**Background**

A company leases robots to hotels, clinics and offices, and its own technicians look after them on site. It needs a reception and guide robot that drives up to visitors, talks with them, checks their skin temperature and leads them to a room. It carries no goods.

**Goals**

- Drive at 1.2 m/s, on slopes of 5 degrees, and over square thresholds of 10 mm and lift gaps of 20 mm.
- Run 8 hours at a mean 45 W from a 25.2 V supply.
- Show the existing software on a 14 inch landscape touch screen, its middle 900 to 1,100 mm above the floor. Screen and camera must face a small child and an adult close by: from within 5 degrees of level to 50 degrees upward.
- Stop from full speed within 0.6 m on the level (category 1, IEC 60204-1), and notice stair edges in time.
- Hold on the slope without power, yet let one person wheel it away.
- Let a technician change the battery in 15 minutes, with the robot standing.
- Cost at most 2,500 dollars to make.

**Constraints**

- 3,000 a year.
- Turn on the spot in a 650 mm aisle; stand at most 1,300 mm high; weigh at most 27 kg, for two people to lift.
- Survive a 150 N backward knock at the top of the screen unit and a 250 N blow on the stop button. A 10 N press on the screen must not lift a wheel.
- Fit the existing charging docks: two contacts 60 mm apart, 105 mm above the floor, 5 A, with an infrared beacon between them at 139 mm.
- Indoor use on dry floors.
- The maker assembles service robots at benches with hand tools. It has no welding shop, and tooling must pay back within three years.

**Design reasoning**

**What the use asks**

I estimate 24 kg, or 235 N. Climbing 5 degrees while gaining 0.5 m/s² takes 24 × (0.86 + 0.5) = 33 N. Thresholds ask more: the front pair of 75 mm castors carries about 48 N and needs 0.93 of that, 45 N, to mount a square 10 mm edge. Grip therefore matters more than motor power. The other hard case is height: a screen near 1 m on a base that must turn in 650 mm tips easily.

**Six wheels in a narrow aisle**

Two drive wheels near the back and one castor in front would be cheapest. With the axle 130 mm behind the middle of a 480 mm base, the front sweeps a circle of about 750 mm, which is too wide. Its support line also passes within about 85 mm of the middle.

I put the drive wheels in the middle, 340 mm apart, with four castors at 100 mm to either side and 167 mm fore and aft. The body then turns within about 535 mm.

A rigid axle fails on the threshold: when the front castors stand on 10 mm, the axle rises about 5 mm and the tyres hang. Two separate sprung arms would cure that, but would leave sideways steadiness to the castors, 200 mm apart. One die-cast swing frame carries both wheels instead. It trails from two pins 88 mm ahead of the axle, and its open beam twists a little while tying both sides together. Travel is 10 mm each way, between rubber buffers.

**Grip and drive torque**

Each spring gives 1.25 N/mm × 29 mm = 36 N. With two hubs of 3.3 kg and the frame, the tyres carry about 142 N, so they pull 71 N at a friction of 0.5. The pivot lies 49 mm above the floor, so forward pull adds 49/88 of itself to the tyre load. Backing takes the same share away and puts it on the castors, half of it on the rear pair.

The threshold asks more than 0.5, so the hubs have soft tyres, for which I count on 0.7 there. For slope and braking I stay at 0.5, as wear and dust cost grip.

The slope asks 33 × 0.0825/2 = 1.4 N m of each wheel, or about 1.5 with rolling drag. The gearless hub motors give 7 N m, on two 6004 bearings each. Geared motors could be smaller, but each side would need its own gearbox, bearings, brake and mount. The hub brings motor, bearings and brake in one purchase, and the cost aim decides for it. Axle caps with two M5 screws squeeze the axle's flats into the frame.

**Plates, column and scanner slot**

Two 3 mm aluminium plates, 142 mm apart on six posts, hold the base together. The battery lies between them, ahead of the axle, against the column's weight behind it.

A welded mast is out. Two standard 20 × 40 mm slotted profiles carry the head; they need no tooling and take screws at any height.

The lidar looks out of an open slot between the base's lid and the column's floor, 324 to 345 mm up. The black neck behind it leaves about 290 degrees of view. A lidar on the head would see all round but miss low furniture.

A depth camera behind the infrared-passing chest panel and two front range sensors look 30 degrees down. The range beams meet the floor about 0.6 m before the castors. A third range sensor looks backward.

**A head that looks up and takes a knock**

A fixed screen cannot face both a child and an adult, so the head tilts from 1 to 56 degrees behind upright. Right back, its weight asks about 1 N m; the 200:1 servo gives 2 N m rated, at 90 degrees a second, with its output on ball bearings. A short turned hub carries the torque to the right arm.

A 150 N knock square to the screen at the top of the camera band's front face gives 150 × 0.217 = 33 N m. At the end of the travel all that would go into the gearing, so the left arm has a hard stop 3 degrees past each end: two steel sleeves, 28 mm apart, in an arc slot and an arc notch on either side of the pivot. Shared evenly, they take 33/0.028 = 1.2 kN each and leave the pivot nearly free. Each sleeve's 8 mm spigot, bored for an M4 screw, has 34 mm² of section and sees 35 MPa.

**Processes at 3,000 a year**

- **Skins:** injection-moulded ABS, because the mould gives bosses, screw wells and lap joints that formed sheet would need glued on. Most walls are 2 to 2.5 mm, and 3.3 mm in the column, where the melt runs furthest. Each half of column and skirt ends in a flank drafted by 3 degrees. The head frame alone is of polycarbonate with 20% glass, for the knock.
- **Swing frame, axle caps and castor cups:** die-cast aluminium with 2 degrees or more of draft on their main walls. Pin bores and threads are finished in jigs.
- **Plates, brackets and head arms:** laser-cut aluminium, bent where needed, without dedicated tools. Clinch nuts let them be screwed from one side.
- **Hub and sleeves:** turned.
- **Pads and gaskets:** die-cut foam.

Battery, motor driver, computer, display, cameras, lidar, servo, castors and switches are bought.

**Stopping, power and leads**

One contact of the stop button tells the driver to brake at 1.6 m/s². The other drops the relays after 0.9 s, which cuts the drive and applies the spring brakes. Braking takes 24 × 1.6 = 38 N; with the pivot's unloading the tyres still offer 55 N. The brakes hold 2 × 2.5/0.0825 = 61 N against 20 N on the slope. A held button on the hood lifts them straight from the battery.

Motor leads leave through the hollow axles and rise in a slack bow to grommets in the deck. The trunk climbs one upright and the servo lead the other. Head leads cross at the tilt axis, where they bend without being pulled.

**Assembly and service**

The base is built upward from the bottom plate: rim, castors, swing frame, hubs, battery, posts. The deck comes with its uprights and is drawn down on the springs. Boards, lid, column floor, neck and hood follow, then the head, built aside. Shells and skirts go on last. For the battery, the rear skirt comes off, then the front one, then the front gate: six screws. With its plug pulled, the pack slides out forward.

**Check against the brief**

- Speed: met; 834 degrees a second on a 165 mm tyre is 1.2 m/s.
- Slope: met, 33 N of 71 N, or of 55 N in reverse.
- Lift gap: met; a castor sinks 1.4 mm.
- Threshold: to be tested; by calculation it is passed with a tyre friction of 0.7. From standstill the drive tyres need 0.54 on the edge, where plain ones at 0.5 would slip. Backing over it, the rear castors carry 45 N and 0.28 of the pull, and so ask 0.93 × 45/(1 − 0.93 × 0.28) = 57 N. The soft tyres pull 0.7 × 142/(1 + 0.7 × 49/88) = 71 N backward; with the springs squeezed by only 23 mm, it would be 64 N against 65 N. Grip and wear are to be tested. The larger base needs stiffer springs, so that added weight rests on the tyres and not on the castors.
- Run time: to be tested. 25.2 V × 15.6 Ah / 45 W = 8.7 h, but the robot shuts down at 22.3 V. A pack aged below 92% of its charge falls short in any case, so it needs cells of the same size with more charge.
- Screen: met, 14 inch, its middle at 983 to 999 mm over the whole tilt.
- View: met, 1 to 56 degrees.
- Skin temperature: camera fitted, accuracy to be tested. It looks 8 degrees above the screen's line, so 9 to 64 degrees up; its field of view must be shown to take in a small child, or its seat be turned down.
- Stop: met by calculation, 0.45 m, category 1.
- Stair edges: to be tested; 0.15 m, or 0.12 s, remains for reaction. Castors set further forward on the larger base can take 0.06 m of that, so the range sensors must then look as much further ahead, clear of its lid.
- Hold: met. Wheeling away: missed once the battery is flat or its protection has tripped; the release button needs a small reserve battery of its own.
- Battery change: six screws; time to be tested.
- Aisle: met, 535 mm; to be checked again on the larger base. Height: met, 1,159 mm at most.
- Mass: met at an estimated 24 kg, though my own aim of 21 kg is missed. The larger base, ballast and reserve battery must share the 3 kg left.
- Knock: missed by estimate. The steel stop bears the shear; bending at the sleeves' feet, 1.2 kN × 9 mm = 11 N m each, and uneven sharing are still to be worked out against the M4 screws' preload. Within the travel the knock first drives the gearing back to the stop. A slip clutch beside the right arm must spare the gearing, as the hub is too short for one. I expect a head frame of ABS to pass its lasting strength from about 85 N; the knock asks 150/85 = 1.8 times that, and the frame's glass-filled polycarbonate has about twice the strength. Clutch and frame are to be tested, and so is the ABS cover that ties the frame to the arms. The knock may also overturn the robot, which a steady 32 N does: how long it lasts must be asked of the buyer, and the larger base sized by it.
- Blow on the stop button: ribs under the hood; to be tested.
- 10 N press: met by estimate; the first castors lift at about 15 N. By estimate, a steady push of about 32 N backward or 34 N sideways overturns the robot. Ballast would help, but the mass limit leaves only 3 kg. Wheels and castors must also stand further out on a larger base, for which the aisle leaves 650 − 535 = 115 mm, less a gap to the walls; the push that it must bear has to be worked out and tested.
- Dock: met; contacts 60 mm apart at 105 mm, receiver at 139 mm, and a 5 A charge path behind a 7 A fuse.
- Volume and welding: met; the processes suit 3,000 a year and nothing is welded. Hand tools: enough for the screws only; clinch nuts and pivot pins need a press, so suppliers must fit them or the benches must get one.
- Cost and tooling payback: not costed. Hub motors, stock profiles and laser-cut sheet serve them; nineteen moulded pieces weigh against the payback. Both must be worked out from suppliers' prices before release.

**Open points**

The model that follows doesn't have these yet, and all four hold up its release:

- wider stance, with springs to suit its weight
- slip clutch for the head
- brake release with a flat battery
- battery cells with more charge

design.py (build123d, millimetres) builds the pieces and their assembly, and ends with product, the parts list, where each made piece names the folder of its shop programs. Its other words: bodies: what moves as one, the first standing still; joins: how the copies of a body hold; joints: a tree, each at 0 in the pose drawn; stops: copies that meet at the end of a range; rolls: how it runs on the floor; springs: their two ends; order: each copy with the way it comes from, and how far; show: about six seconds of the product at work; along: threaded on before the wire is fixed; yearly: how many are made in a year; spec: the ratings, loads, sizes and flows of such a product; drives: what moves each axis; harnesses: wires and cables with their ends, holds and runs, cut to length. Part 1 of 4:

FILE: design.py
"""Reception and guide robot: a screen head on a tapered column, over a base with two sprung hub wheels and four castors."""
import functools
import math

from build123d import *


# Skin
WALL, DRAFT, FLANK = 2.5, 3, 24  # moulded ABS; each half runs out in a flat, drafted flank at its seam
COLUMN_WALL = 3.3  # the column's halves, in which the melt runs furthest
SEAM_GAP, LAP, BOND, OVERRUN = 0.4, 2.5, 0.1, 70
BOSS_D, PILOT_D, WELL_D, WELL_WALL, WELL_FLOOR, ROOT_R = 7, 2.9, 12, 1.8, 3, 0.8  # screw bosses and wells of the mouldings
MOULD_DRAFT = 1  # on the sides of the head and the camera band too
BASE_HALF_W, BASE_HALF_L, BASE_FULL = 231, 240, (1.25, 0.56)  # fullness of the plan, along and across
RIM_Z0, RIM_INSETS, RIM_EDGE_R, RIM_FLANGE = 35, (1.6, 4.1), 6, 35
SKIRT_Z0, SKIRT_Z1 = 65, 310
RING_Z, RING_T, RING_W = SKIRT_Z1 + 1.2, 5, 24  # the skirts slide in under the light ring
BAND_Z0, BAND_Z1, BAND_INSET, BAND_EDGE_R = RING_Z + RING_T + BOND, 324, 15, 15
COLUMN_Z0, COLUMN_Z1, SEAM_Y = 345, 864, 70
COLUMN_FOOT, COLUMN_TOP = (230, 306, 166), (168, 123, 129)  # half width, depth before and behind the seam
COLUMN_FULL = {-1: (1.5, 0.58), 1: (1.15, 0.3)}
CHEST_R, CHEST_V0, CHEST_V1, CHEST_W, CHEST_BEVEL, CHEST_EDGE_R, CHEST_T = 104, -174, -94, -40, 25, 9, 3  # in the head's frame
NOTCH_FOOT, NOTCH_TOP, NOTCH_H, NOTCH_R, NOTCH_Y, LEAST_DRAFT = (95, 192), (108, 182), 19, 3, -140, 0.6
WINDOW_T, WINDOW_GAP, WINDOW_LAP, WINDOW_FLANGE = 2, 0.3, 4, 1.3
WINDOW_TIP = (195, -153, COLUMN_Z0), (0.2, 0.7, 0.65)  # a point and the normal
HOOD_ROWS = [(COLUMN_Z1 + SEAM_GAP, *COLUMN_TOP), (876, 166, 118, 128), (887, 161, 111, 124), (895, 151, 100, 116), (899, 134, 84, 102)]  # z, half width, depths
HOOD_TOP, HOOD_FRONT, HOOD_SCOOP = HOOD_ROWS[-1][0], -42.5, [(-60, 866.5), (15, 869.5), (90, 903)]  # the chin and the neck cover swing in the scoop
GRILLE_HOLE, GRILLE_RINGS = 4, [(0, 1), (6.5, 6), (13, 12), (19.5, 18), (26, 24)]  # radius and count

# Head, in its own frame: u to the right, v up the glass, w out of it, origin in the middle of the display
HEAD_AT, HEAD_TILT = (0, -44, 994), 16
SCREEN_W, SCREEN_H, GLASS_W, GLASS_H = 310, 174, 322, 188
HEAD_W, HEAD_V0, HEAD_V1, HEAD_T, HEAD_R, HEAD_WALL = 335, -111, 110, 27, 4, 2.5
BEZEL_T, FRAME_T, FRAME_EDGE_R, GASKET_T, GLASS_FRONT = 2, 14, 1.5, 1, -2.7
CARRIER_FRONT, CARRIER_T, GASKET_OPENING, GASKET_R = -9, 1.5, (SCREEN_W + 1, SCREEN_H + 1), 1
HEAD_SCREWS = [(u, v) for u in (-150, 0, 150) for v in (-100, 100)]
HATCH, HATCH_AT = (116, 86), (-3, 11)  # the fan and the computer's plugs stand through the rear cover
HEAD_TIES, HEAD_TIE_V, HEAD_TIE_PITCH = (-46, -35, -24), -42, 11
CAP_W, CAP_V0, CAP_V1, CAP_FRONT, CAP_BACK, CAP_SLOPE, CAP_CHAMFER = 342, 88, 139, 3, -62, 20, 9
CAP_SCREWS, CAP_SEAT = [(u, CAP_V0 + 5) for u in (-130, -70, 70, 130)], CAP_BACK + 0.4
LENS_V, LENS_SCREW_U, LUG_T = 125, 11.5, 8
PANE_W, PANE_H, PANE_T, PANE_V = 32, 42, 1.5, 113
MIC_PORTS, MIC_DISH = [(-33, 22), (33, 22), (33, 54)], 22  # on the band's top, from its front edge
CORNER_DISH_AT, CORNER_DISH = (148, 46), 14
MIC_BOARD, MIC_AT, MIC_HOLES = (96, 46), (0, 138, -33), [(-16, 8), (16, 8)]
THERMAL_AT, THERMAL_W, THERMAL_H, THERMAL_D, THERMAL_FOOT = (-100, 4), 38, 25, 32, 56
THERMAL_FACE, THERMAL_EYE, THERMAL_TILT, THERMAL_RIM = (29, 18, 7), 15, 28, 1.5  # the face leans back on the roof, and looks 24 degrees above level
THERMAL_CORE_T, THERMAL_WALL, THERMAL_SCREWS = 10, 1.6, [(-8, 25), (8, 25)]
THERMAL_HOLES = [*((point, 2.6) for point in THERMAL_SCREWS), ((0, 7), 10)]  # screws and lead
COMPUTER, COMPUTER_HOLES, COMPUTER_W = (146, 90), (136, 80), -15
AERIAL_U, FLEX_V = 110, -82

# Neck
PITCH_V, PITCH_W, PITCH_RANGE, PITCH_OVERRUN = -78, -53, (-15, 40), 3  # the axis in the head's frame; the screen goes from 1 to 56 degrees behind upright
NECK_R, NECK_HALF, NECK_SLOT, NECK_SLOT_X, NECK_SLOT_AHEAD = 24, 65, (42, 36), -33, 2.5  # the slot's front lip clears the leads with the head upright
NECK_T, NECK_Z, NECK_Y, HORN_R, NECK_FLANGE = 4, 800, (-40, 64), 20, (92, 32)
NECK_SCREWS = [(88, 820), (108, 850)]
SERVO_D, SERVO_L, SERVO_PILOT, SERVO_CIRCLE, OUTPUT_D, OUTPUT_CIRCLE, SPIGOT = 36, 62, 22, 30, 20, 14, (6, 2)
ARM_U, ARM_T, ARM_FOOT, ARM_R, ARM_V, ARM_TIP = 67.5, 3, 23, 17, (-95, 78), 14
MOUNT_U, MOUNT_V = 83, (-78, -4, 70)
SLEEVE_D, SLEEVE_PLAY, SLEEVE_L, BUSH_D, STOP_ARM, STOP_TURN = 8, 0.05, 12, 10, 14, 30  # the middle sleeve is the left pivot, those on either side of it are the hard stop
SLEEVE_FOOT_D, SLEEVE_FOOT_L, SLEEVE_ROOT_R = 12, 6, 0.4  # the shoulder with which each sleeve stands on the horn
SLEEVE_SPIGOT_L, SLEEVE_SPIGOT_PLAY, SLEEVE_CHAMFER = 3.6, 0.03, 0.4  # each sleeve's spigot sits in an 8 H7 hole of the horn
STOP_SLOT, STOP_EYE_R = SLEEVE_D + 0.5, 19  # the left arm's larger eye backs the ends of its slots
NUT_PLATE_T, SPRING_PIN_D = 4, 3  # ISO 8752 pins in H12 holes
NECK_HOLE_ROOM, NECK_HOLE_L = 2.5, 8
COWL_HALF, COWL_R, COWL_TOP, COWL_FRONT, COWL_EDGE_R, COWL_WALL, COWL_LIP = 95, 22.5, (85, -50), -27.4, 8, 2, 19
COWL_SCREWS, COWL_SEAT = [(-45, 68), (45, 68), (30, -42)], -37

# Chassis
WHEEL_D, WHEEL_W, TRACK, TRAVEL = 165, 50, 340, 10
AXLE_Z, AXLE_D, AXLE_FLATS, AXLE_END = WHEEL_D / 2, 16, 14, 65
CASTOR_H, CASTOR_D, CASTOR_W, CASTOR_TRAIL, CASTOR_STEM = 100, 75, 22, 15, (10, 15)
CASTOR_AT, CASTOR_WELL = (100, 167), 74  # as far fore and aft as the wheels can swing inside the rim
CASTOR_RELIEF, RELIEF_TURN = (86, 82), 16  # in the rim's flange, along its edge
PLATE_Z, PLATE_T, PLATE_INSET = 70, 3, 4
PLATE_TOP = PLATE_Z + PLATE_T
CUP_R, CUP_H, CUP_WALL, CUP_TOP, CUP_BOLT_R, CUP_BOSS = (35, 27), CASTOR_H - PLATE_TOP, 2.2, 3.5, 45, (11, 9)  # each castor hangs in a cast cup
CUP_FLAT = CASTOR_WELL / 2 + 0.5
DECK_Z, DECK_T = 215, 3
DECK_TOP = DECK_Z + DECK_T
POST_D, POSTS = 12, [(-168, -105), (168, -105), (-168, 105), (168, 105), (-50, 178), (50, 178)]
SWING_X, SWING_Z, SWING_WALL, SWING_ARM, SWING_BEAM, SADDLE = 122, 40, 2.5, (26, 19), (26, 14), (28, 46)  # a twist-beam axle that trails from two pivots
PIVOT_Y, PIVOT_Z, PIVOT_PIN, PIVOT_PLAY = -88, 49, (8, 40), 0.2
PIVOT_BORE = PIVOT_PIN[0] - 0.02  # a stock undersize reamer: the press fit that alone holds each ISO 2338 m6 pin
SWING_ANGLE = round(math.degrees(TRAVEL / -PIVOT_Y), 1)
PIVOT_BLOCK, PIVOT_SCREW_Y = (12, 50, 3), 19
PIVOT_BLOCK_X = SWING_X - (SWING_ARM[0] + PIVOT_BLOCK[0]) / 2 - 0.4
AXLE_SCREW_Y, AXLE_CAP_T, AXLE_CAP_GAP, AXLE_WINDOW = 14, 6, 0.5, (84, 60)
SPRING_D, SPRING_WIRE, SPRING_COILS, SPRING_SPIGOT, SPRING_RING_T = 32, 2.2, 7, (27, 8), 2.5
SPRING_Z = AXLE_Z + AXLE_FLATS / 2 + AXLE_CAP_T
SPRING_FITTED = DECK_Z - SPRING_RING_T - SPRING_Z
SPRING_FREE = SPRING_FITTED + 29  # 1.25 N/mm, 36 N at ride height: the tyres carry 142 N, and their pull presses them down by 0.55 of itself
BUFFER_D, BUFFER_BORE, DROOP_Y, BUMP_X = 16, 6, -41, 56
DROOP_H, BUMP_H = 11, PLATE_Z - SWING_Z - SWING_BEAM[1] - TRAVEL
BATTERY, BATTERY_Y, BATTERY_PLUG_Z = (80, 160, 125), -115, 160  # ahead of the axle, against the column's weight behind it
BOX_T, BOX_SCREWS, PAD, PAD_R, PAD_T, PAD_SQUEEZED = 1.5, (53, 60), (76, 24), 5, 6, 4
GATE, GATE_Y, GATE_Z, BOX_LIP = (124, 32), BATTERY[1] / 2 + PAD_SQUEEZED, 50, 32  # from the middle of the pack's underside
DECK_HALF_W, DECK_TAB, DECK_TAB_AT, SKIRT_SCREW_Z = 208, (22, 25), (145, 196), 201  # the skirts hang on four tabs bent down from the deck
RIM_SCREWS = (191, 112)
DROP_SENSORS = [(-180, -139, -66), (-56, -207, 0), (56, -207, 0), (180, -139, 66), (-56, 207, 180), (56, 207, 180)]  # x, y, turn; each just outside a castor's swing
GLOW_INSETS, GLOW_H, GLOW_END_Y, GLOW_FEED, GLOW_HOLE = (10, 14), 8, 100, (-206, 92), 14
RING_FEED = (-204.5, -10)
DOCK_AT, DOCK_W, DOCK_Z0, DOCK_Z1, DOCK_R, DOCK_WALL = (0, 241, PLATE_TOP), 110, 12, 88, 8, 2.5
DOCK_SCREWS, CONTACTS, RECEIVER, SWITCH = [(-25, -43), (25, -43)], [(-30, 32), (30, 32)], (0, 66), (30, 66)
SWITCH_WELL, SWITCH_SUNK = (35, 29), 8  # the rocker stays 2 behind the panel's face
CONTACT_FLATS, CONTACT_T, CONTACT_STUD, CONTACT_COLLAR = 22, 4, 17, 2
NUT_T, TERMINAL_T, LOCK_WASHER_T = 4.7, 0.8, 1.2

# On the deck
DRIVER, DRIVER_Y, DRIVER_SCREWS = (97, 128, 31), -10, (30, 70)
POWER_BOARD, POWER_AT = (132, 104), (0, 175)
CONTROLLER, CONTROLLER_AT = (70, 110), (-166, 0)
BOARD_T, BOARD_R, BOARD_EDGE, BOARD_Z = 1.6, 3, 5, DECK_Z + 12
LIDAR_Y, LIDAR_Z, LIDAR_PITCH, LIDAR_D = -135, 301, 43, 50
RISER_W, RISER_SCREWS = 112, (69, 20)
GROMMETS = [(-88, -62), (88, -62), (22, 98), (96, 190), (-104, -112), (-168, 134)]
DECK_TIES = [(-88, -18, 90), (88, -18, 90), (-134, -84, 137), (-146, 122, 70), (-60, -93, 0), (-186, 92, 70), (-49, 84, 75), (49, 84, 105)]  # x, y, heading of the bundle
PLATE_TIES = [(-80, -66, 80), (0, -12, 0), (80, -66, 100), (112, -108, 150), (-84, 104, 0), (24, 104, 20), (-84, -100, 0)]
LID_LEGS, FLOOR_LEGS = (128, 138), (95, 50)

# Column frame
SHEET_T = 2
UPRIGHT, UPRIGHT_X, UPRIGHT_Y, SLOT_PITCH, SLOT_LIP, CORE_D, CORE_TAP = (20, 40), 70, 98, 20, 1.8, 4.2, 15  # slot 5 profile
TOP_Z = 860
GUSSET_T, GUSSET, GUSSET_FOOT_HOLES, GUSSET_WEB_HOLES = 3, (28, 80, 80), [(18, -28), (18, 28)], [(-10, 30), (10, 68)]
LINER, LINER_R, LINER_H = (222, 132), 16, 29
FLOOR_INSET, FLOOR_OPENING, FLOOR_TOP, FLOOR_RIB = 6, (166, 84), COLUMN_Z0 + WALL, (1.6, 8)
FLOOR_HALF_W = COLUMN_FOOT[0] - FLOOR_INSET - 0.5
FLOOR_TIES = [(-28, 28, 115), (0, -20, 90), (-88, -70, 55), (88, -70, -55)]
SENSOR_DIP = 30  # the depth camera and the range sensors look down at the floor ahead, for low obstacles and for stair edges
RANGE_AT, RANGE_H, RANGE_SENSOR = [(-126, -187, -25), (126, -187, 25), (0, 208, 180)], 26, (28, 10, 18)  # x, y, turn; the front beams leave by the grey windows, and meet the floor 0.6 m out
RANGE_FOOT, RANGE_PORT, RANGE_PORT_Z = 28, (24, 16), 360
FRONT_BOSSES = [(44, -210, 362), (34, NECK_Y[0], 781)]  # on each side: x, y of the face, z
REAR_WELLS = [(side * UPRIGHT_X, UPRIGHT_Y + UPRIGHT[1] / 2, z) for z in (430, 800) for side in (-1, 1)]
DEPTH_AT, DEPTH_CAMERA, DEPTH_PITCH, SHELF_SCREWS = (0, -14, 838), (90, 25, 25), 45, [(-20, 17), (20, 17)]
DEPTH_WINDOW, DEPTH_WINDOW_Z = (116, 48), 816  # it looks through the chest panel, which passes infrared
SPEAKER_X, SPEAKER_Y, SPEAKER_Z, SPEAKER_PITCH, SPEAKER_CUT = 38, 184, 720, 53, 61
SPEAKER_FRAME, DUCT_BORE, DUCT_WALL, DUCT_GASKET, DUCT_GAP = (66, 66), 58, 1.3, (64, 56, 2), 1.3
HOOD_SCREWS = [(side * UPRIGHT_X, UPRIGHT_Y + SLOT_PITCH / 2) for side in (-1, 1)]
STOP_Y, STOP_HOLE, STOP_TRAVEL, LEGEND_T = 132, 22.3, 5, 0.5  # IEC 60947-5-1 panel hole
RELEASE_AT, RELEASE_D, RELEASE_TRAVEL, RELEASE_TAB_PITCH, RELEASE_PANEL = (46, 140), 16, 2.5, 4, 2  # held down, this button lifts the brakes

CLEAR = {3: 3.4, 4: 4.5, 5: 5.5, 6: 6.6, 10: 10.5}
CLINCH = {3: (4.2, 6.3, 1.5), 4: (5.4, 7.9, 2), 5: (6.4, 8.7, 2)}  # hole, body, height
END_TAP = {6: (5, 15, 20)}  # tap drill, depth of thread, depth of hole

HEAD = Location(HEAD_AT, (90 - HEAD_TILT, 0, 0))
CAP_TOP = Location((0, CAP_V1, CAP_FRONT), (CAP_SLOPE - 90, 0, 0))
PITCH_AT = (HEAD * Pos(0, PITCH_V, PITCH_W)).position
UP, DOWN, FRONT, BACK, LEFT, RIGHT = (0, 0, 1), (0, 0, -1), (0, -1, 0), (0, 1, 0), (-1, 0, 0), (1, 0, 0)
CUT = Mode.SUBTRACT


def tan(degrees):
    return math.tan(math.radians(degrees))


def corners(x, y, about=(0, 0)):
    return [(about[0] + i * x, about[1] + j * y) for j in (-1, 1) for i in (-1, 1)]


def turned_at(rows):
    """Places in the plan from rows of x, y and turn."""
    return [Location((x, y), turn) for x, y, turn in rows]


def spread(places, points):
    """The same points about each place in the plan."""
    return [tuple((place * Pos(point)).position)[:2] for place in places for point in points]


def board_holes(size, about=(0, 0)):
    return corners(size[0] / 2 - BOARD_EDGE, size[1] / 2 - BOARD_EDGE, about)


def facing(point, way, x_way=None):
    """A place whose z axis looks along way."""
    return Location(Plane(point, x_dir=x_way, z_dir=way))


def block(xs, ys, zs, mode=Mode.ADD):
    """A box between limits."""
    low = [min(limits) for limits in (xs, ys, zs)]
    add(Solid.make_box(*(abs(b - a) for a, b in (xs, ys, zs)), Plane(low)), mode=mode)


def rounds(points, way, d, length, mode=Mode.ADD, taper=0):
    """A boss or a hole from each point; taper narrows it along its way."""
    planes = [Plane(point, z_dir=way) for point in points]
    add([Solid.make_cone(d / 2, d / 2 - length * tan(taper), length, plane) if taper else Solid.make_cylinder(d / 2, length, plane) for plane in planes], mode=mode)


def slab(size, radius, zs, about=(0, 0), plane=Plane.XY, mode=Mode.ADD, taper=0):
    """A prism with round corners between two heights over a plane; taper narrows it toward the second."""
    with BuildSketch(plane.offset(zs[0])) as outline:
        with Locations(about):
            RectangleRounded(*size, radius)
    extrude(outline.sketch, amount=zs[1] - zs[0], taper=taper, mode=mode)


def wells(points, way, length, grow=0):
    """Legs that widen from their seats up to a skin; without grow, the room in each for its screw."""
    floor = Vector(way) * (0 if grow else WELL_FLOOR)
    with BuildPart() as legs:
        rounds([Vector(point) + floor for point in points], way, WELL_D + 2 * grow, length - floor.length, taper=-MOULD_DRAFT)
        fillet(legs.edges().group_by(Axis((0, 0, 0), way))[0], ROOT_R)
    return legs.part


def round_inside_corners(builder, radius=ROOT_R):
    solid, normals = builder.solid(), {}
    for face in builder.faces():
        for edge in face.edges():
            normals.setdefault(edge, []).append(face.normal_at(edge @ 0.5))
    kinks = {edge: ways[0] - ways[-1] for edge, ways in normals.items()}
    fillet([edge for edge, kink in kinks.items() if kink.length > 0.3 and solid.is_inside(edge @ 0.5 + kink * 0.05)], radius)


def on_circle(d, count, start=45):
    return spread([Rot(0, 0, start + 360 * k / count) for k in range(count)], [(d / 2, 0)])


def holes(points, d):
    """Round holes in a sketch."""
    with Locations(*points):
        Circle(d / 2, mode=CUT)


def tie_slots(ties, mode=CUT):
    """A pair of slots in a sketch for each cable tie."""
    with Locations(*turned_at(ties)):
        with GridLocations(0, 8, 1, 2):
            SlotOverall(7, 3, mode=mode)


def turned(points, mode=Mode.ADD):
    """An outline of (radius, z) revolved about z."""
    with BuildSketch(Plane.XZ) as outline:
        Polygon(*points, align=None)
    revolve(outline.sketch, Axis.Z, mode=mode)


def folded(plane, line, thickness, width):
    """A strip of sheet along a centre line, with an inner bend radius of one thickness."""
    points = [Vector(p) for p in line]
    normals = [(b - a).normalized().rotate(Axis.Z, 90) for a, b in zip(points, points[1:])]
    pairs = list(zip(normals[:1] + normals, normals + normals[-1:]))
    sides = {s: [p + (a + b) * (s * thickness / 2 / (1 + a.dot(b))) for p, (a, b) in zip(points, pairs)] for s in (-1, 1)}
    with BuildSketch(plane) as strip:
        Polygon(*sides[-1], *sides[1][::-1], align=None)
        for side, edge in sides.items():
            for corner, (a, b) in list(zip(edge, pairs))[1:-1]:
                inner = side * a.cross(b).Z > 0
                fillet(strip.vertices().sort_by_distance(corner)[0], thickness if inner else 2 * thickness)
    extrude(strip.sketch, amount=width / 2, both=True)


# ---------------------------------------------------------------- Skin

def half_line(half_w, depth, side, full, seam, start):
    """Half of a plan, from flank to flank, beginning start beyond the seam. side: -1 front, 1 back."""
    x, reach = half_w - FLANK * tan(DRAFT), depth - FLANK
    poles = [(x, FLANK), (x - full[0] * reach * tan(DRAFT), FLANK + full[0] * reach), (full[1] * x, FLANK + (1.6 - full[0] / 2) * reach)]
    right = [Vector(px, seam + side * py) for px, py in [(half_w - start * tan(DRAFT), start), *poles]]
    left = [Vector(-p.X, p.Y) for p in right[::-1]]
    return [Edge.make_line(*right[:2]), Edge.make_bezier(*right[1:], *left[:-1]), Edge.make_line(*left[-2:])]


def closed(lines, z):
    """The face inside one half or both."""
    edges = [edge for line in lines for edge in line]
    if len(lines) == 1:
        edges.append(Edge.make_line(edges[-1] @ 1, edges[0] @ 0))
    face = Face(Wire(edges))
    return Pos(0, 0, z) * (face if face.normal_at().Z > 0 else -face)


def fuller(full, inset):
    """An inner outline has tighter corners, which keeps the wall even."""
    return full[0], full[1] + 0.004 * inset


def base_plan(inset, z=0, sides=(-1, 1), start=0):
    return closed([half_line(BASE_HALF_W - inset, BASE_HALF_L - inset, side, fuller(BASE_FULL, inset), 0, start) for side in sides], z)


def section(z, half_w, front, rear, inset=0, sides=(-1, 1), start=0):
    return closed([half_line(half_w, front if side < 0 else rear, side, fuller(COLUMN_FULL[side], inset), SEAM_Y, start) for side in sides], z)


def column_row(z, inset=0):
    """Half width and both depths of the column, inset square to its wall."""
    slopes = [(top - foot) / (COLUMN_Z1 - COLUMN_Z0) for foot, top in zip(COLUMN_FOOT, COLUMN_TOP)]
    return [foot + slope * (z - COLUMN_Z0) - inset * math.hypot(1, slope) for foot, slope in zip(COLUMN_FOOT, slopes)]


def column_plan(z, inset):
    return Pos(0, 0, -z) * section(z, *column_row(z, inset), inset)


@functools.cache
def column_body(side, inset=0, past=0):
    """One half of the column, which runs on above and below; the room inside it runs past the seam."""
    with BuildPart() as body:
        loft([section(z, *column_row(z, inset), inset, (side,), SEAM_GAP / 2 - past) for z in (COLUMN_Z0 - OVERRUN - past, COLUMN_Z1 + OVERRUN + past)], ruled=True)
    return body.part


def trim(z0, z1):
    block((-300, 300), (-300, 300), (z0, z1), Mode.INTERSECT)


def lap_joint(rows, seam, side):
    """Along both flanks, the tongue of a front half or the rebate of a rear one. rows: z and half width at each end."""
    lean = LAP * tan(DRAFT)
    tongue = [(1.2, -1), (1.2 + lean, LAP), (WALL - 0.05 - lean, LAP), (WALL - 0.05, -1)]
    rebate = [(1.05, 0), (1.05 + lean, LAP + SEAM_GAP), (2 * WALL, LAP + SEAM_GAP), (2 * WALL, 0)]
    for hand in (-1, 1):
        ends = [Wire.make_polygon([(hand * (half_w - inset), seam + y, z) for inset, y in (tongue if side < 0 else rebate)]) for z, half_w in rows]
        add(Solid.make_loft(ends, ruled=True), mode=Mode.ADD if side < 0 else CUT)


def column_lap(side):
    lap_joint([(z, column_row(z)[0]) for z in (COLUMN_Z0 - 2 * side, COLUMN_Z1 + 2 * side)], SEAM_Y, side)


def bosses(points, way, d, pilot, body):
    """Cored screw bosses from each point up to the face of body."""
    with BuildPart() as pins:
        rounds(points, way, d, 40, taper=-LEAST_DRAFT)
        rounds(points, way, pilot, 40, CUT, LEAST_DRAFT)
        add(body, mode=Mode.INTERSECT)
    return pins.part


def chest_outline(grow):
    r = CHEST_R + grow
    with BuildSketch() as outline:
        with BuildLine():
            ThreePointArc((-r, CHEST_V0), (0, CHEST_V0 - r), (r, CHEST_V0))
            FilletPolyline((r, CHEST_V0), (r, CHEST_V1 + grow), (-r, CHEST_V1 + grow), (-r, CHEST_V0), radius=8 + grow)
        make_face()
    return outline.sketch


@functools.cache
def front_body(inset=0, past=0):
    """The column's front with the bevelled recess of the chest panel."""
    grow = inset * tan(45 - CHEST_BEVEL / 2)
    floor = Plane(HEAD * Pos(0, 0, CHEST_W - inset))
    recess = [floor.offset(rise) * chest_outline(grow + rise * tan(CHEST_BEVEL)) for rise in (0, 40)]
    with BuildPart() as dish:
        loft(recess, ruled=True)
        fillet(dish.faces().sort_by(Axis(floor.origin, floor.z_dir))[0].edges(), 1.2 + inset)
    with BuildPart() as body:
        add(column_body(-1, inset, past))
        add(dish.part, mode=CUT)
        skin = next(face for face in body.faces() if face.inner_wires())
        fillet(skin.inner_wires()[0].edges(), CHEST_EDGE_R - inset)
    return body.part


def notch_body(side, grow=0):
    """The notch for a grey window; it runs out below the shell."""
    (x0, x1), (top0, top1) = NOTCH_FOOT, NOTCH_TOP
    points = [(2 * x0 - top0, -NOTCH_H), (2 * x1 - top1, -NOTCH_H), (top1, NOTCH_H), (top0, NOTCH_H)]
    with BuildSketch() as notch:
        Polygon(*[(side * x, COLUMN_Z0 + z) for x, z in points[::side]], align=None)
        fillet(notch.vertices(), NOTCH_R)
        if grow:
            offset(amount=grow)
    with BuildPart() as body:
        extrude(Plane.XZ.offset(-NOTCH_Y) * notch.sketch, amount=BASE_HALF_L + NOTCH_Y + 20, taper=LEAST_DRAFT)
    return body.part


FRONT_SEATS = [(side * x, y, z) for x, y, z in FRONT_BOSSES for side in (-1, 1)]
SKIRT_SEATS = {end: [(side * DECK_TAB_AT[0], end * DECK_TAB_AT[1], SKIRT_SCREW_Z) for side in (-1, 1)] for end in (-1, 1)}
SPEAKER_SEATS = [(x, SPEAKER_Y + 1, z) for side in (-1, 1) for x, z in corners(SPEAKER_PITCH / 2, SPEAKER_PITCH / 2, (side * SPEAKER_X, SPEAKER_Z))]


def make_front_shell():
    with BuildPart() as shell:
        add(front_body())
        add(front_body(COLUMN_WALL, 2), mode=CUT)
        trim(COLUMN_Z0, COLUMN_Z1)
        add(bosses(FRONT_SEATS, FRONT, BOSS_D, PILOT_D, front_body(WALL / 2)))
        column_lap(-1)
        for side in (-1, 1):
            add(notch_body(side), mode=CUT)
        slab(DEPTH_WINDOW, 6, (40, 70), (0, DEPTH_WINDOW_Z), Plane.XZ, CUT, DRAFT)  # for the depth camera
    return shell.part


def grille_holes():
    return [(side * SPEAKER_X + r * math.cos(k * math.tau / count), SPEAKER_Z + r * math.sin(k * math.tau / count))
            for side in (-1, 1) for r, count in GRILLE_RINGS for k in range(count)]


def make_rear_shell():
    mouths = [(side * SPEAKER_X, SPEAKER_Y + 1 + DUCT_GAP, SPEAKER_Z) for side in (-1, 1)]
    with BuildPart() as inside:
        rounds(mouths, BACK, DUCT_BORE + 2 * DUCT_WALL, 40, taper=-0.5)  # ducts lead the cones to the grilles; the closed column is the box behind them
        rounds(mouths, BACK, DUCT_BORE, 40, CUT, 0.5)
        rounds(SPEAKER_SEATS, BACK, 6, 40, taper=-0.5)
        rounds(SPEAKER_SEATS, BACK, 2.4, 40, CUT, LEAST_DRAFT)
        add(wells(REAR_WELLS, BACK, 130, WELL_WALL))
        add(column_body(1, WALL / 2), mode=Mode.INTERSECT)
    with BuildPart() as shell:
        add(column_body(1))
        add(column_body(1, COLUMN_WALL, 2), mode=CUT)
        trim(COLUMN_Z0, COLUMN_Z1)
        column_lap(1)
        add(inside.part)
        add(wells(REAR_WELLS, BACK, 130), mode=CUT)
        rounds(REAR_WELLS, BACK, CLEAR[6], WELL_FLOOR, CUT)
        rounds([(x, SPEAKER_Y, z) for x, z in grille_holes()], BACK, GRILLE_HOLE, 50, CUT)
        slab(RANGE_PORT, 4, (20 - BASE_HALF_L, -BASE_HALF_L), (0, RANGE_PORT_Z), Plane.XZ, CUT, DRAFT)
    return shell.part


def skirt_body(side, inset=0, past=0):
    with BuildPart() as body:
        extrude(base_plan(inset, SKIRT_Z0 - OVERRUN - past, (side,), SEAM_GAP / 2 - past), amount=SKIRT_Z1 - SKIRT_Z0 + 2 * (OVERRUN + past))
    return body.part


def skirt_half(side):
    add(skirt_body(side))
    add(skirt_body(side, WALL, 2), mode=CUT)
    trim(SKIRT_Z0, SKIRT_Z1)
    lap_joint([(SKIRT_Z0 - 2 * side, BASE_HALF_W), (SKIRT_Z1 + 2 * side, BASE_HALF_W)], 0, side)


def make_front_skirt():
    with BuildPart() as skirt:
        skirt_half(-1)
        add(bosses(SKIRT_SEATS[-1], FRONT, BOSS_D, PILOT_D, skirt_body(-1, WALL / 2)))
    return skirt.part


def dock_window():
    with BuildSketch() as window:
        with Locations((0, PLATE_TOP + (DOCK_Z0 + DOCK_Z1) / 2)):
            RectangleRounded(DOCK_W + 2, DOCK_Z1 - DOCK_Z0 + 2, DOCK_R + 1)
    return window.sketch


def make_rear_skirt():
    with BuildPart() as skirt:
        skirt_half(1)
        add(wells(SKIRT_SEATS[1], BACK, 60, WELL_WALL) & skirt_body(1, WALL / 2))
        add(wells(SKIRT_SEATS[1], BACK, 60), mode=CUT)
        rounds(SKIRT_SEATS[1], BACK, CLEAR[5], WELL_FLOOR, CUT)
        extrude(Plane.XZ.offset(-BASE_HALF_L - 1) * dock_window(), amount=10, dir=FRONT, taper=-DRAFT, mode=CUT)
    return skirt.part


def rim_body(wall=0, past=0):
    """An upturned pan on the base's plan, with a drafted side and a round top edge."""
    slope = (RIM_INSETS[1] - RIM_INSETS[0]) / (PLATE_Z - RIM_Z0)
    with BuildPart() as body:
        loft([base_plan(RIM_INSETS[0] + slope * (z - RIM_Z0) + wall, z) for z in (RIM_Z0 - past, PLATE_Z - wall)], ruled=True)
        fillet(body.faces().sort_by(Axis.Z)[-1].edges(), RIM_EDGE_R - wall)
    return body.part


def band_body(wall=0, past=0):
    """A flat lid whose edge falls away in one arc."""
    r, centre = BAND_EDGE_R - wall, BAND_Z1 - BAND_EDGE_R
    angles = [math.acos((BAND_Z0 - past - centre) / r) * k / 5 for k in range(5, -1, -1)]
    with BuildPart() as body:
        loft([base_plan(BAND_INSET - r * math.sin(a), centre + r * math.cos(a)) for a in angles])
    return body.part


RIM_HOLES, CASTORS = corners(*RIM_SCREWS), corners(*CASTOR_AT)
CASTOR_PLACES, DROP_PLACES = [Location((x, y), 0 if x > 0 else 180) for x, y in CASTORS], turned_at(DROP_SENSORS)
CUP_BOLTS = on_circle(2 * CUP_BOLT_R, 3, 0)
CASTOR_HOLES = spread(CASTOR_PLACES, CUP_BOLTS)


def wheel_wells(mode):
    with GridLocations(TRACK, 0, 2, 1):
        RectangleRounded(WHEEL_W + 10, WHEEL_D + 16, 12, mode=mode)


def rim_opening():
    with BuildSketch() as opening:
        add(base_plan(RIM_FLANGE))
        wheel_wells(Mode.ADD)
        with Locations(*[Location((x, y), -math.copysign(RELIEF_TURN, x * y)) for x, y in CASTORS]):
            RectangleRounded(*CASTOR_RELIEF, 12)
        with Locations(*[place * Pos(0, 8) for place in DROP_PLACES]):
            RectangleRounded(30, 30, 4)
    return opening.sketch


def make_bottom_rim():
    with BuildPart() as rim:
        add(rim_body())
        add(rim_body(WALL, 2), mode=CUT)
        extrude(rim_opening(), amount=PLATE_TOP, mode=CUT)
        rounds([(*GLOW_FEED, PLATE_Z)], DOWN, GLOW_HOLE, WALL + 1, CUT)
        rounds([(x, y, PLATE_TOP) for x, y in RIM_HOLES], DOWN, CLEAR[5], 10, CUT)
    return rim.part


def band_openings():
    with BuildSketch() as openings:
        with Locations((0, UPRIGHT_Y)):
            RectangleRounded(LINER[0] + 2, LINER[1] + 2, LINER_R + 1)
        with Locations((0, LIDAR_Y)):
            Circle(LIDAR_D / 2 + 2)
    return openings.sketch


LID_FEET = [(x, y, DECK_TOP) for x, y in corners(*LID_LEGS)]
FLOOR_FEET = [(x, y, DECK_TOP) for x, y in corners(*FLOOR_LEGS, (0, UPRIGHT_Y))]


def make_copper_band():
    """The base's lid, on four legs of its own; its sloping edge is the band that shows in the slot."""
    with BuildPart() as band:
        add(band_body())
        add(band_body(WALL, 2), mode=CUT)
        extrude(band_openings(), amount=COLUMN_Z0, mode=CUT)
        add(wells(LID_FEET, UP, BAND_Z1 - DECK_TOP - 1, WELL_WALL))
        round_inside_corners(band, 1.2)
        add(wells(LID_FEET, UP, BAND_Z1 - DECK_TOP + 1), mode=CUT)
        rounds(LID_FEET, UP, CLEAR[5], WELL_FLOOR, CUT)
    return band.part


def make_light_ring():
    with BuildPart() as ring:
        lean = RING_T * tan(LEAST_DRAFT)
        loft([base_plan(0), base_plan(lean, RING_T)], ruled=True)
        loft([base_plan(RING_W), base_plan(RING_W - lean, RING_T)], ruled=True, mode=CUT)
        extrude(base_plan(WALL) - base_plan(RING_W - WALL), amount=RING_T - WALL, mode=CUT)  # cored from below
    return ring.part


CHEST = HEAD * Pos(0, 0, CHEST_W + 1.5 * BOND)


def make_chest_panel():
    top = (COLUMN_Z1 - (CHEST * Pos(0, 0, CHEST_T)).position.Z) / math.cos(math.radians(HEAD_TILT))
    with BuildPart() as panel:
        extrude(chest_outline(-1), amount=CHEST_T, dir=UP)
        split(bisect_by=Plane.XZ.offset(-top))  # it ends under the hood, behind the head
    return panel.part


def window_layer(grow, outer, inner):
    with BuildPart() as layer:
        add(notch_body(1, grow))
        add(column_body(-1, outer), mode=Mode.INTERSECT)
        add(column_body(-1, inner), mode=CUT)
    return layer.part


WINDOW_BACK = COLUMN_WALL + BOND + WINDOW_FLANGE


def window_sill(z):
    split(bisect_by=Plane((0, NOTCH_Y, z), z_dir=(0, tan(LEAST_DRAFT), 1)))


def window_pocket():
    with BuildPart() as pocket:
        add(window_layer(-WINDOW_GAP - WINDOW_T, WINDOW_T, WINDOW_BACK + 1))
        window_sill(COLUMN_Z0 + 1.2)
    return pocket.part


def make_right_window():
    """An infrared-passing pane, flush with the column, with a flange that lies behind the shell."""
    with BuildPart() as window:
        add(window_layer(-WINDOW_GAP, 0, WINDOW_BACK - 0.5))
        add(window_layer(WINDOW_LAP, COLUMN_WALL + BOND, WINDOW_BACK))
        add(window_pocket(), mode=CUT)
        window_sill(COLUMN_Z0 - 0.5)
        split(bisect_by=Plane(WINDOW_TIP[0], z_dir=WINDOW_TIP[1]), keep=Keep.BOTTOM)  # a land on the flange's outer end
        split(bisect_by=Plane.XY.offset(COLUMN_Z0 + NOTCH_H + WINDOW_LAP - 0.6), keep=Keep.BOTTOM)  # a flat for the gate
    return window.part


def make_left_window():
    with BuildPart() as window:
        mirror(make_right_window(), Plane.YZ)
    return window.part


@functools.cache
def hood_body(inset=0):
    """The shoulders, scooped in front, with the neck rising from the scoop; or the room in them."""
    rows = [[z, *(size - inset for size in sizes)] for z, *sizes in HOOD_ROWS]
    for row, drop in zip(rows, (1, 0, 0.2, 0.6, 1)):  # the wall turns from upright to level
        row[0] -= drop * inset
    r, foot = NECK_R - inset, HOOD_SCOOP[0][1] - 2 * inset - PITCH_AT.Z
    crown = Vector(r, 0).rotate(Axis.Z, MOULD_DRAFT)
    wide = crown.X + (crown.Y - foot) * tan(MOULD_DRAFT)
    with BuildPart() as neck:
        with BuildSketch(Plane(PITCH_AT, BACK, RIGHT)):
            with BuildLine():
                ThreePointArc(crown, (0, r), (-crown.X, crown.Y))
                Polyline((-crown.X, crown.Y), (-wide, foot), (wide, foot), crown)
            make_face()
        extrude(amount=NECK_HALF + 5, both=True)
        for side in (-1, 1):
            split(bisect_by=Plane(PITCH_AT + (side * (NECK_HALF - inset), 0, 0), z_dir=(-side, 0, -tan(MOULD_DRAFT))))
        fillet([edge for edge in neck.edges() if abs(edge.center().X) > 1 and edge.center().Z > PITCH_AT.Z + foot + 1], 3.8 - inset)
    with BuildPart() as body:
        loft([section(*row, inset) for row in rows])
        with BuildSketch(Plane.YZ):
            with BuildLine():
                lip, foot, crest = (Vector(point) + Vector(shift) * inset for point, shift in zip(HOOD_SCOOP, ((0, -1), (0, -1), (0.7, -0.7))))
                TangentArc(foot, crest, tangent=foot - lip)
                Polyline(crest, (lip.X, crest.Y), lip, foot)
            make_face()
        extrude(amount=BASE_HALF_W, both=True, mode=CUT)
        rim = [edge for face in body.faces().filter_by(lambda face: face.geom_type != GeomType.BSPLINE and 0.5 < face.normal_at().Z < 0.9999) for edge in face.edges()]
        fillet([edge for edge in rim if rim.count(edge) == 1], 1.2 if inset else 2)
        split(bisect_by=Plane((0, HOOD_FRONT + inset, COLUMN_Z1), z_dir=(0, 1, -tan(DRAFT))))  # flush with the chest panel
        add(neck.part)
        if not inset:
            round_inside_corners(body, 1.2)
    return body.part


HOOD_FEET = [(x, y, TOP_Z) for x, y in HOOD_SCREWS]
HORN = facing(PITCH_AT, LEFT, Vector(UP).rotate(Axis.X, -STOP_TURN))  # z runs along the head's axis to the left horn, x along its row of sleeves


def neck_side_holes(side):
    """What the mould's slides leave in the neck's ends: a hole for the drive hub, and a slot for the feet of the three sleeves."""
    with BuildPart() as cuts:
        if side > 0:
            rounds([PITCH_AT + (NECK_HALF - WALL - 1, 0, 0)], RIGHT, OUTPUT_D + NECK_HOLE_ROOM, NECK_HOLE_L, taper=-MOULD_DRAFT)
        else:
            with BuildSketch(Plane(HORN).offset(NECK_HALF - 2 * WALL)):
                SlotCenterToCenter(2 * STOP_ARM, SLEEVE_FOOT_D + NECK_HOLE_ROOM)
            extrude(amount=NECK_HOLE_L + WALL, taper=-MOULD_DRAFT)
    return cuts.part


def make_hood():
    with BuildPart() as inside:
        add(wells(HOOD_FEET, UP, HOOD_TOP - TOP_Z, WELL_WALL))
        for x in (-20, 20):  # ribs that take a blow on the stop button
            slab((1.3, 200), 0.5, (HOOD_TOP - 13, HOOD_TOP), (x, STOP_Y), taper=-0.5)
        slab((2 * UPRIGHT_X, 1.3), 0.5, (HOOD_TOP - 15, HOOD_TOP), (0, HOOD_SCREWS[0][1]), taper=-0.5)
        add(hood_body(WALL / 2), mode=Mode.INTERSECT)
        add(wells(HOOD_FEET, UP, 10, WELL_WALL))
    with BuildPart() as hood:
        add(hood_body())
        add(hood_body(WALL), mode=CUT)
        add(inside.part)
        add(wells(HOOD_FEET, UP, HOOD_TOP - TOP_Z + 1), mode=CUT)
        rounds(HOOD_FEET, UP, CLEAR[5], WELL_FLOOR, CUT)
        slab(NECK_SLOT, 4, (PITCH_AT.Z + 6, PITCH_AT.Z + NECK_R + 1), (NECK_SLOT_X, PITCH_AT.Y - NECK_SLOT_AHEAD), mode=CUT, taper=DRAFT)  # the head's leads pass here
        for side in (-1, 1):
            add(neck_side_holes(side), mode=CUT)
        rounds([(0, STOP_Y, HOOD_TOP)], DOWN, STOP_HOLE, WALL + 1, CUT)
        rounds([(*RELEASE_AT, HOOD_TOP)], DOWN, RELEASE_D + 0.2, WALL + 1, CUT)
    return hood.part


# ---------------------------------------------------------------- Chassis

PIVOT_HOLES = corners(PIVOT_BLOCK_X, PIVOT_SCREW_Y, (0, PIVOT_Y))
SPRINGS_AT = [(-SWING_X, 0), (SWING_X, 0)]
BOX_HOLES = corners(*BOX_SCREWS, (0, BATTERY_Y))
DOCK_HOLES = [(x, DOCK_AT[1] + y) for x, y in DOCK_SCREWS]
SENSOR_PITCH = 20
SENSOR_HOLES = [(-SENSOR_PITCH / 2, 0), (SENSOR_PITCH / 2, 0)]
DROP_HOLES = spread(DROP_PLACES, SENSOR_HOLES)
CORES = corners(UPRIGHT_X, SLOT_PITCH / 2, (0, UPRIGHT_Y))
GUSSET_HOLES = [(side * (UPRIGHT_X + UPRIGHT[0] / 2 + x), UPRIGHT_Y + y) for side in (-1, 1) for x, y in GUSSET_FOOT_HOLES]
DRIVER_HOLES, RISER_HOLES = corners(*DRIVER_SCREWS, (0, DRIVER_Y)), corners(*RISER_SCREWS, (0, LIDAR_Y))
DECK_NUTS = DRIVER_HOLES + RISER_HOLES + [foot[:2] for foot in LID_FEET + FLOOR_FEET]
BOARD_HOLES = board_holes(POWER_BOARD, POWER_AT) + board_holes(CONTROLLER, CONTROLLER_AT)


def make_bottom_plate():
    with BuildPart() as plate:
        with BuildSketch():
            add(base_plan(PLATE_INSET))
            wheel_wells(CUT)
            with GridLocations(2 * SWING_X - 20, 0, 2, 1):  # the saddle rises and the motor lead sinks through here
                RectangleRounded(*AXLE_WINDOW, 8, mode=CUT)
            with Locations((0, 50), (0, 150)):  # air inlets
                with GridLocations(14, 0, 6, 1):
                    SlotOverall(44, 8, rotation=90, mode=CUT)
            holes(CASTORS, CASTOR_WELL)
            holes(CASTOR_HOLES, CLEAR[5])
            holes(BOX_HOLES + DOCK_HOLES + RIM_HOLES + PIVOT_HOLES, CLINCH[4][0])
            holes(POSTS, CLEAR[6])
            holes(DROP_PLACES, 11)
            holes(DROP_HOLES, CLEAR[3])
            holes([GLOW_FEED], GLOW_HOLE)
            tie_slots(PLATE_TIES)
        extrude(amount=PLATE_T)
    return plate.part


def make_deck():
    (wide, high), (tab_x, tab_y), middle = DECK_TAB, DECK_TAB_AT, DECK_T / 2
    root = tab_y - 3 * DECK_T
    with BuildPart() as deck:
        with BuildSketch():
            add(base_plan(PLATE_INSET))
            Rectangle(2 * DECK_HALF_W, 2 * BASE_HALF_L, mode=Mode.INTERSECT)
            for at, size in (((TRACK / 2 + 4, 0), (44, 160)), (CONTROLLER_AT, (36, 80)), ((0, -222), (232, 100)), ((0, LIDAR_Y), (RISER_W - 8, 44)),
                             ((0, POWER_AT[1] + 8), (72, 64))):  # air rises here
                with Locations(at):
                    RectangleRounded(*size, 12, mode=CUT)
            with Locations(*corners(tab_x + 30 - wide / 2 - DECK_T, root + 30)):  # the tabs are cut free
                RectangleRounded(60, 60, 1, mode=CUT)
            holes(POSTS, CLEAR[6])
            holes(SPRINGS_AT, SPRING_SPIGOT[0] + 0.4)
            holes(CORES, CLEAR[5])
            holes(GUSSET_HOLES, CLINCH[5][0])
            holes(DECK_NUTS, CLINCH[4][0])
            holes(BOARD_HOLES, CLINCH[3][0])
            holes(GROMMETS, 20)
            tie_slots(DECK_TIES)
        extrude(amount=DECK_T)
        for x, end in corners(tab_x, 1):
            folded(Plane.YZ.offset(x), [(end * root, middle), (end * (tab_y - middle), middle), (end * (tab_y - middle), DECK_T - high)], DECK_T, wide)
            rounds([(x, end * tab_y, SKIRT_SCREW_Z - DECK_Z)], (0, -end, 0), CLINCH[4][0] if end > 0 else CLEAR[4], DECK_T, CUT)
    return deck.part


def post(d, length, thread):
    """Round bar, tapped at both ends."""
    drill, tapped, deep = END_TAP[thread]
    with BuildPart() as bar:
        rounds([(0, 0, 0)], UP, d, length)
        chamfer(bar.edges().filter_by(GeomType.CIRCLE), 0.5)
        for z, way in ((0, UP), (length, DOWN)):
            rounds([(0, 0, z)], way, thread, tapped, CUT)
            rounds([(0, 0, z)], way, drill, deep, CUT)
    return bar.part


SPACER_POST = (POST_D, DECK_Z - PLATE_TOP, 6)


def make_spacer_post():
    return post(*SPACER_POST)


AXLE_SCREWS = [(side * SWING_X, y) for side in (-1, 1) for y in (-AXLE_SCREW_Y, AXLE_SCREW_Y)]
SADDLE_H = AXLE_Z - AXLE_FLATS / 2 - SWING_Z
PIN_HOLES = [((side * (SWING_X + SWING_ARM[0] / 2), PIVOT_Y, PIVOT_Z - SWING_Z), (-side, 0, 0)) for side in (-1, 1)]


def mound(size, high, about, inset):
    """A drafted block of a die casting with round edges, or the pocket in it."""
    with BuildPart() as body:
        slab([s - 2 * inset for s in size], 6 - inset, (0, high), about, taper=2)
        fillet(body.edges().group_by(Axis.Z)[-1], 1.2 if inset else 2)
    return body.part

def swing_body(inset=0):
    """Two arms, the saddles of both axles and the beam between them; or the pockets under them."""
    (arm_w, arm_h), nose = SWING_ARM, PIVOT_Y - 12
    with BuildPart() as body:
        add(mound((2 * SWING_X, SWING_BEAM[0]), SWING_BEAM[1] - inset, (0, 0), inset))
        for x, _ in SPRINGS_AT:
            add(mound(SADDLE, SADDLE_H - 2 * inset, (x, 0), inset))
            end = PIVOT_Y + 8 if inset else nose
            add(mound((arm_w, -end - 10), arm_h - inset, (x, end / 2 - 5), inset))
            if inset:  # thicker cheeks hold the pivot pin
                add(mound((arm_w - 6, 22), arm_h - inset, (x, nose + 11), inset))
    return body.part


def swing_casting():
    with BuildPart() as frame:
        add(swing_body())
        add(swing_body(SWING_WALL), mode=CUT)
        round_inside_corners(frame)
        rounds([(x, y, SADDLE_H - 2 * SWING_WALL) for x, y in AXLE_SCREWS], UP, CLEAR[5], 2 * SWING_WALL, CUT, -DRAFT)
    return frame.part


def make_swing_frame():
    """Carries both hub motors. The open beam twists enough to keep both tyres down, and steadies the robot sideways."""
    with BuildPart() as frame:
        add(swing_casting())
        for point, way in PIN_HOLES:
            rounds([point], way, PIVOT_BORE, SWING_ARM[0], CUT)
    return frame.part


def axle_cap_casting():
    (spigot, spigot_h), leg = SPRING_SPIGOT, AXLE_FLATS - AXLE_CAP_GAP
    with BuildPart() as cap:
        rounds([(0, 0, 0)], UP, SPRING_D + 2, AXLE_CAP_T, taper=DRAFT)
        slab((14, 2 * AXLE_SCREW_Y + 14), 6, (0, AXLE_CAP_T), taper=DRAFT)
        slab((18, -DROOP_Y + 4), 6, (0, 4), (0, DROOP_Y / 2 - 10), taper=DRAFT)  # this ear lands on the droop washer
        split(bisect_by=Plane((SPRING_D / 2, 0, 0), z_dir=(-1, 0, -tan(DRAFT))))  # a flat for the gate
        rounds([(0, 0, AXLE_CAP_T)], UP, spigot - 1, spigot_h, taper=DRAFT)
        rounds([(0, 0, AXLE_CAP_T + spigot_h)], DOWN, spigot - 6, spigot_h + 1, CUT, DRAFT)
        rounds([(0, side * AXLE_SCREW_Y, 0) for side in (-1, 1)], DOWN, 2 * AXLE_SCREW_Y - AXLE_D, leg, taper=1.5)
        round_inside_corners(cap)
        rounds(CAP_TAPS, UP, 3.8, leg - 2, CUT, 2)
    return cap.part


CAP_TAPS, CAP_TAP = [(0, side * AXLE_SCREW_Y, AXLE_CAP_GAP - AXLE_FLATS) for side in (-1, 1)], (13, 15.5)  # depth of thread and of hole


def make_axle_cap():
    """Its legs end short of the saddle, so that the screws squeeze the axle's flats; the spring stands on it."""
    with BuildPart() as cap:
        add(axle_cap_casting())
        for d, deep in zip((5, 4.2), CAP_TAP):
            rounds(CAP_TAPS, UP, d, deep, CUT)
    return cap.part


PIVOT_FEET = [(0, side * PIVOT_SCREW_Y, 0) for side in (-1, 1)]


def make_pivot_block():
    """An eye on two legs, which hangs under the bottom plate. Both halves are drafted from the middle."""
    (wide, long, wall), eye, r = PIVOT_BLOCK, PIVOT_Z - PLATE_Z, PIVOT_PIN[0] / 2
    with BuildPart() as hanger:
        with BuildSketch(Plane.YZ):
            half = [(long / 2, 1), (long / 2, -wall - 0.04), (12.5, -wall - 0.04), (r + wall - 1, eye)]
            Polygon(*half[::-1], *[(-y, z) for y, z in half], align=None)
        extrude(amount=wide / 2, taper=LEAST_DRAFT)
        rounds([(0, 0, eye)], RIGHT, 2 * (r + wall), wide / 2, taper=LEAST_DRAFT)
        with BuildSketch(Plane.YZ.offset(wide / 2)) as opening:
            Polygon((-10, -wall), (-5.8, eye + r + wall), (5.8, eye + r + wall), (10, -wall), align=None)
            fillet(opening.vertices(), 1.5)
        extrude(amount=-wide / 2, taper=LEAST_DRAFT, mode=CUT)
        split(bisect_by=Plane.XY, keep=Keep.BOTTOM)
        rounds([(0, 0, eye)], RIGHT, 2 * r + PIVOT_PLAY, wide / 2, CUT, -LEAST_DRAFT)
        rounds([(wide / 2, 0, eye)], LEFT, 2 * r + 1.4, 0.7, CUT, 45)
        mirror(about=Plane.YZ)
        rounds(PIVOT_FEET, DOWN, CLEAR[4], wall + 1, CUT)
    return hanger.part


def make_spring_ring():
    """The spring's upper seat, which sits in a hole of the deck."""
    (spigot, high), flange = SPRING_SPIGOT, SPRING_D / 2 + 2
    r, low = spigot / 2, -SPRING_RING_T - high
    with BuildPart() as ring:
        turned([(r - 2, low), (r - 0.4, low), (r, -SPRING_RING_T), (flange, -SPRING_RING_T), (flange, 0), (r, 0), (r - 0.2, DECK_T), (r - 2.1, DECK_T), (r - 2.3, 0)])
    return ring.part


def tube(outer, bore, length):
    with BuildPart() as piece:
        rounds([(0, 0, 0)], UP, outer, length)
        rounds([(0, 0, 0)], UP, bore, length, CUT)
    return piece.part


def make_spring():
    return tube(SPRING_D, SPRING_D - 2 * SPRING_WIRE, SPRING_FITTED)


def make_droop_washer():
    return tube(BUFFER_D, BUFFER_BORE, DROOP_H)


def make_bump_stop():
    return tube(BUFFER_D, BUFFER_BORE, BUMP_H)


def cup_body(wall=0, top=0):
    with BuildPart() as body:
        turned([(0, 0), (CUP_R[0] + wall, 0), (CUP_R[1] + wall * 0.6, CUP_H + top), (0, CUP_H + top)])
        fillet(body.edges().group_by(Axis.Z)[-1], 2 + wall)
    return body.part


def castor_seat_casting():
    with BuildPart() as seat:
        add(cup_body(CUP_WALL, CUP_TOP))
        rounds([(0, 0, 0)], UP, 2 * CUP_BOLT_R - 5, CUP_WALL, taper=DRAFT)
        rounds(CUP_BOLTS, UP, *CUP_BOSS, taper=2)
        with BuildSketch():
            with PolarLocations(CUP_BOLT_R - 7, 3):
                Rectangle(14, 4.5)
        extrude(amount=CUP_BOSS[1], taper=DRAFT)
        split(bisect_by=Plane((-CUP_FLAT, 0, 0), z_dir=(1, 0, -tan(DRAFT))))  # the battery box stands here
        add(cup_body(), mode=CUT)
        for side in (-1, 1):  # two ribs hold the castor's hexagon while its nut is tightened
            slab((2.6, 16), 1, (CUP_H, CUP_H - 3), (side * 17.1, 0), taper=5)
        round_inside_corners(seat)
        rounds([(0, 0, CUP_H)], UP, CLEAR[CASTOR_STEM[0]], CUP_TOP, CUT, -DRAFT)
        rounds([(x, y, CUP_BOSS[1]) for x, y in CUP_BOLTS], DOWN, 3.9, CUP_BOSS[1], CUT, 2)
    return seat.part


def make_castor_seat():
    with BuildPart() as seat:
        add(castor_seat_casting())
        rounds(CUP_BOLTS, UP, 5, CUP_BOSS[1], CUT)
    return seat.part


GATE_HOLES = [(-BOX_SCREWS[0], 0), (BOX_SCREWS[0], 0)]


def make_battery_box():
    """One side of a tunnel, out of which the pack slides forward once the front gate is off."""
    x, top = BATTERY[0] / 2 + 0.5 + BOX_T / 2, BATTERY[2] + PAD_SQUEEZED + BOX_T / 2
    end, ear = GATE[0] / 2, GATE_Y - BOX_T / 2
    with BuildPart() as box:
        folded(Plane.XZ, [(x - BOX_LIP, top), (x, top), (x, BOX_T / 2), (end, BOX_T / 2)], BOX_T, BATTERY[1] - 4)
        folded(Plane.XY.offset(GATE_Z), [(end, -ear), (x, -ear), (x, ear), (end, ear)], BOX_T, GATE[1])  # ears for the gates
        rounds([(BOX_SCREWS[0], side * BOX_SCREWS[1], 0) for side in (-1, 1)], UP, CLEAR[4], BOX_T, CUT)
        rounds([(BOX_SCREWS[0], -GATE_Y, GATE_Z)], BACK, CLINCH[4][0], 2 * GATE_Y, CUT)
    return box.part


def make_battery_gate():
    with BuildPart() as gate:
        with BuildSketch():
            RectangleRounded(*GATE, 5)
            holes(GATE_HOLES, CLEAR[4])
        extrude(amount=SHEET_T)
    return gate.part


def make_battery_pad():
    with BuildPart() as pad:
        slab(PAD, PAD_R, (0, PAD_T))
    return pad.part


def make_lidar_riser():
    x, end, top, foot = RISER_W / 2, RISER_SCREWS[0] + 8, LIDAR_Z - DECK_TOP - SHEET_T / 2, SHEET_T / 2
    with BuildPart() as riser:
        folded(Plane.XZ, [(-end, foot), (-x, foot), (-x, top), (x, top), (x, foot), (end, foot)], SHEET_T, 60)
        rounds([(hx, hy, 0) for hx, hy in corners(*RISER_SCREWS)], UP, CLEAR[4], SHEET_T, CUT)
        rounds([(hx, hy, 0) for hx, hy in corners(LIDAR_PITCH / 2, LIDAR_PITCH / 2)], UP, CLEAR[3], top + SHEET_T, CUT)
    return riser.part


DOCK_DEPTH, DOCK_FOOT = 26, (80, 25, 3)


def dock_body(wall=0):
    """The panel's box with the sunk seat of the switch, or the room in it."""
    size, middle = (DOCK_W, DOCK_Z1 - DOCK_Z0), (0, (DOCK_Z0 + DOCK_Z1) / 2)
    with BuildPart() as body:
        slab([s - 2 * wall for s in size], DOCK_R - wall, (DOCK_DEPTH, wall), middle, Plane.XZ, taper=MOULD_DRAFT)
        fillet(body.edges().group_by(Axis.Y)[-1], 1.3 if wall else 2)
        slab([s + 2 * wall for s in SWITCH_WELL], 2 + wall, (SWITCH_SUNK + wall, 0), SWITCH, Plane.XZ, CUT, -MOULD_DRAFT)
        fillet(body.faces().sort_by(Axis.Y)[-1].inner_wires()[0].edges(), ROOT_R)
        round_inside_corners(body)
    return body.part


def make_dock_block():
    """The insulating panel at the back, with the charge contacts, the dock receiver and the main switch."""
    wide, long, thick = DOCK_FOOT
    with BuildPart() as dock:
        slab((wide, 2 * thick + 0.3), 1, (DOCK_DEPTH, DOCK_DEPTH + long), plane=Plane.XZ, taper=0.5)
        for x in (-36, -13, 13, 36):  # ribs from the foot up to the box
            slab((2.2, 2 * DOCK_Z0 + 4), 0.5, (DOCK_DEPTH, DOCK_DEPTH + long - 2), (x, 0), Plane.XZ, taper=0.5)
        split(bisect_by=Plane((0, -DOCK_DEPTH - long, thick + 1), z_dir=(0, 0.45, -1)))
        add(dock_body())
        slab((wide, 2 * DOCK_Z0 + 4), 1, (DOCK_DEPTH, DOCK_DEPTH - thick), plane=Plane.XZ, taper=MOULD_DRAFT)
        split(bisect_by=Plane.XY)
        fillet(dock.edges().filter_by(Axis.X).sort_by_distance((0, thick - DOCK_DEPTH, DOCK_Z0))[0], 1.5)
        add(dock_body(DOCK_WALL), mode=CUT)
        with BuildSketch(Plane.XZ):  # collars keep the contacts from turning
            with Locations(*CONTACTS):
                RegularPolygon(CONTACT_FLATS / 2 + 1.8, 6, major_radius=False)
                RegularPolygon(CONTACT_FLATS / 2 + 0.2, 6, major_radius=False, mode=CUT)
        extrude(amount=-CONTACT_COLLAR)
        rounds([(x, y, 0) for x, y in DOCK_SCREWS], UP, CLEAR[4], thick + 1, CUT)
        rounds([(x, 0, z) for x, z in CONTACTS], FRONT, CLEAR[5], DOCK_WALL, CUT)
        rounds([(RECEIVER[0], 0, RECEIVER[1])], FRONT, 14.5, DOCK_WALL, CUT)
        with Locations((SWITCH[0], -SWITCH_SUNK, SWITCH[1])):
            Box(28.5, 3 * DOCK_WALL, 22, mode=CUT)  # the rocker's cut-out
    return dock.part


CONTACT_RELIEF = (3.8, 2)  # diameter, width
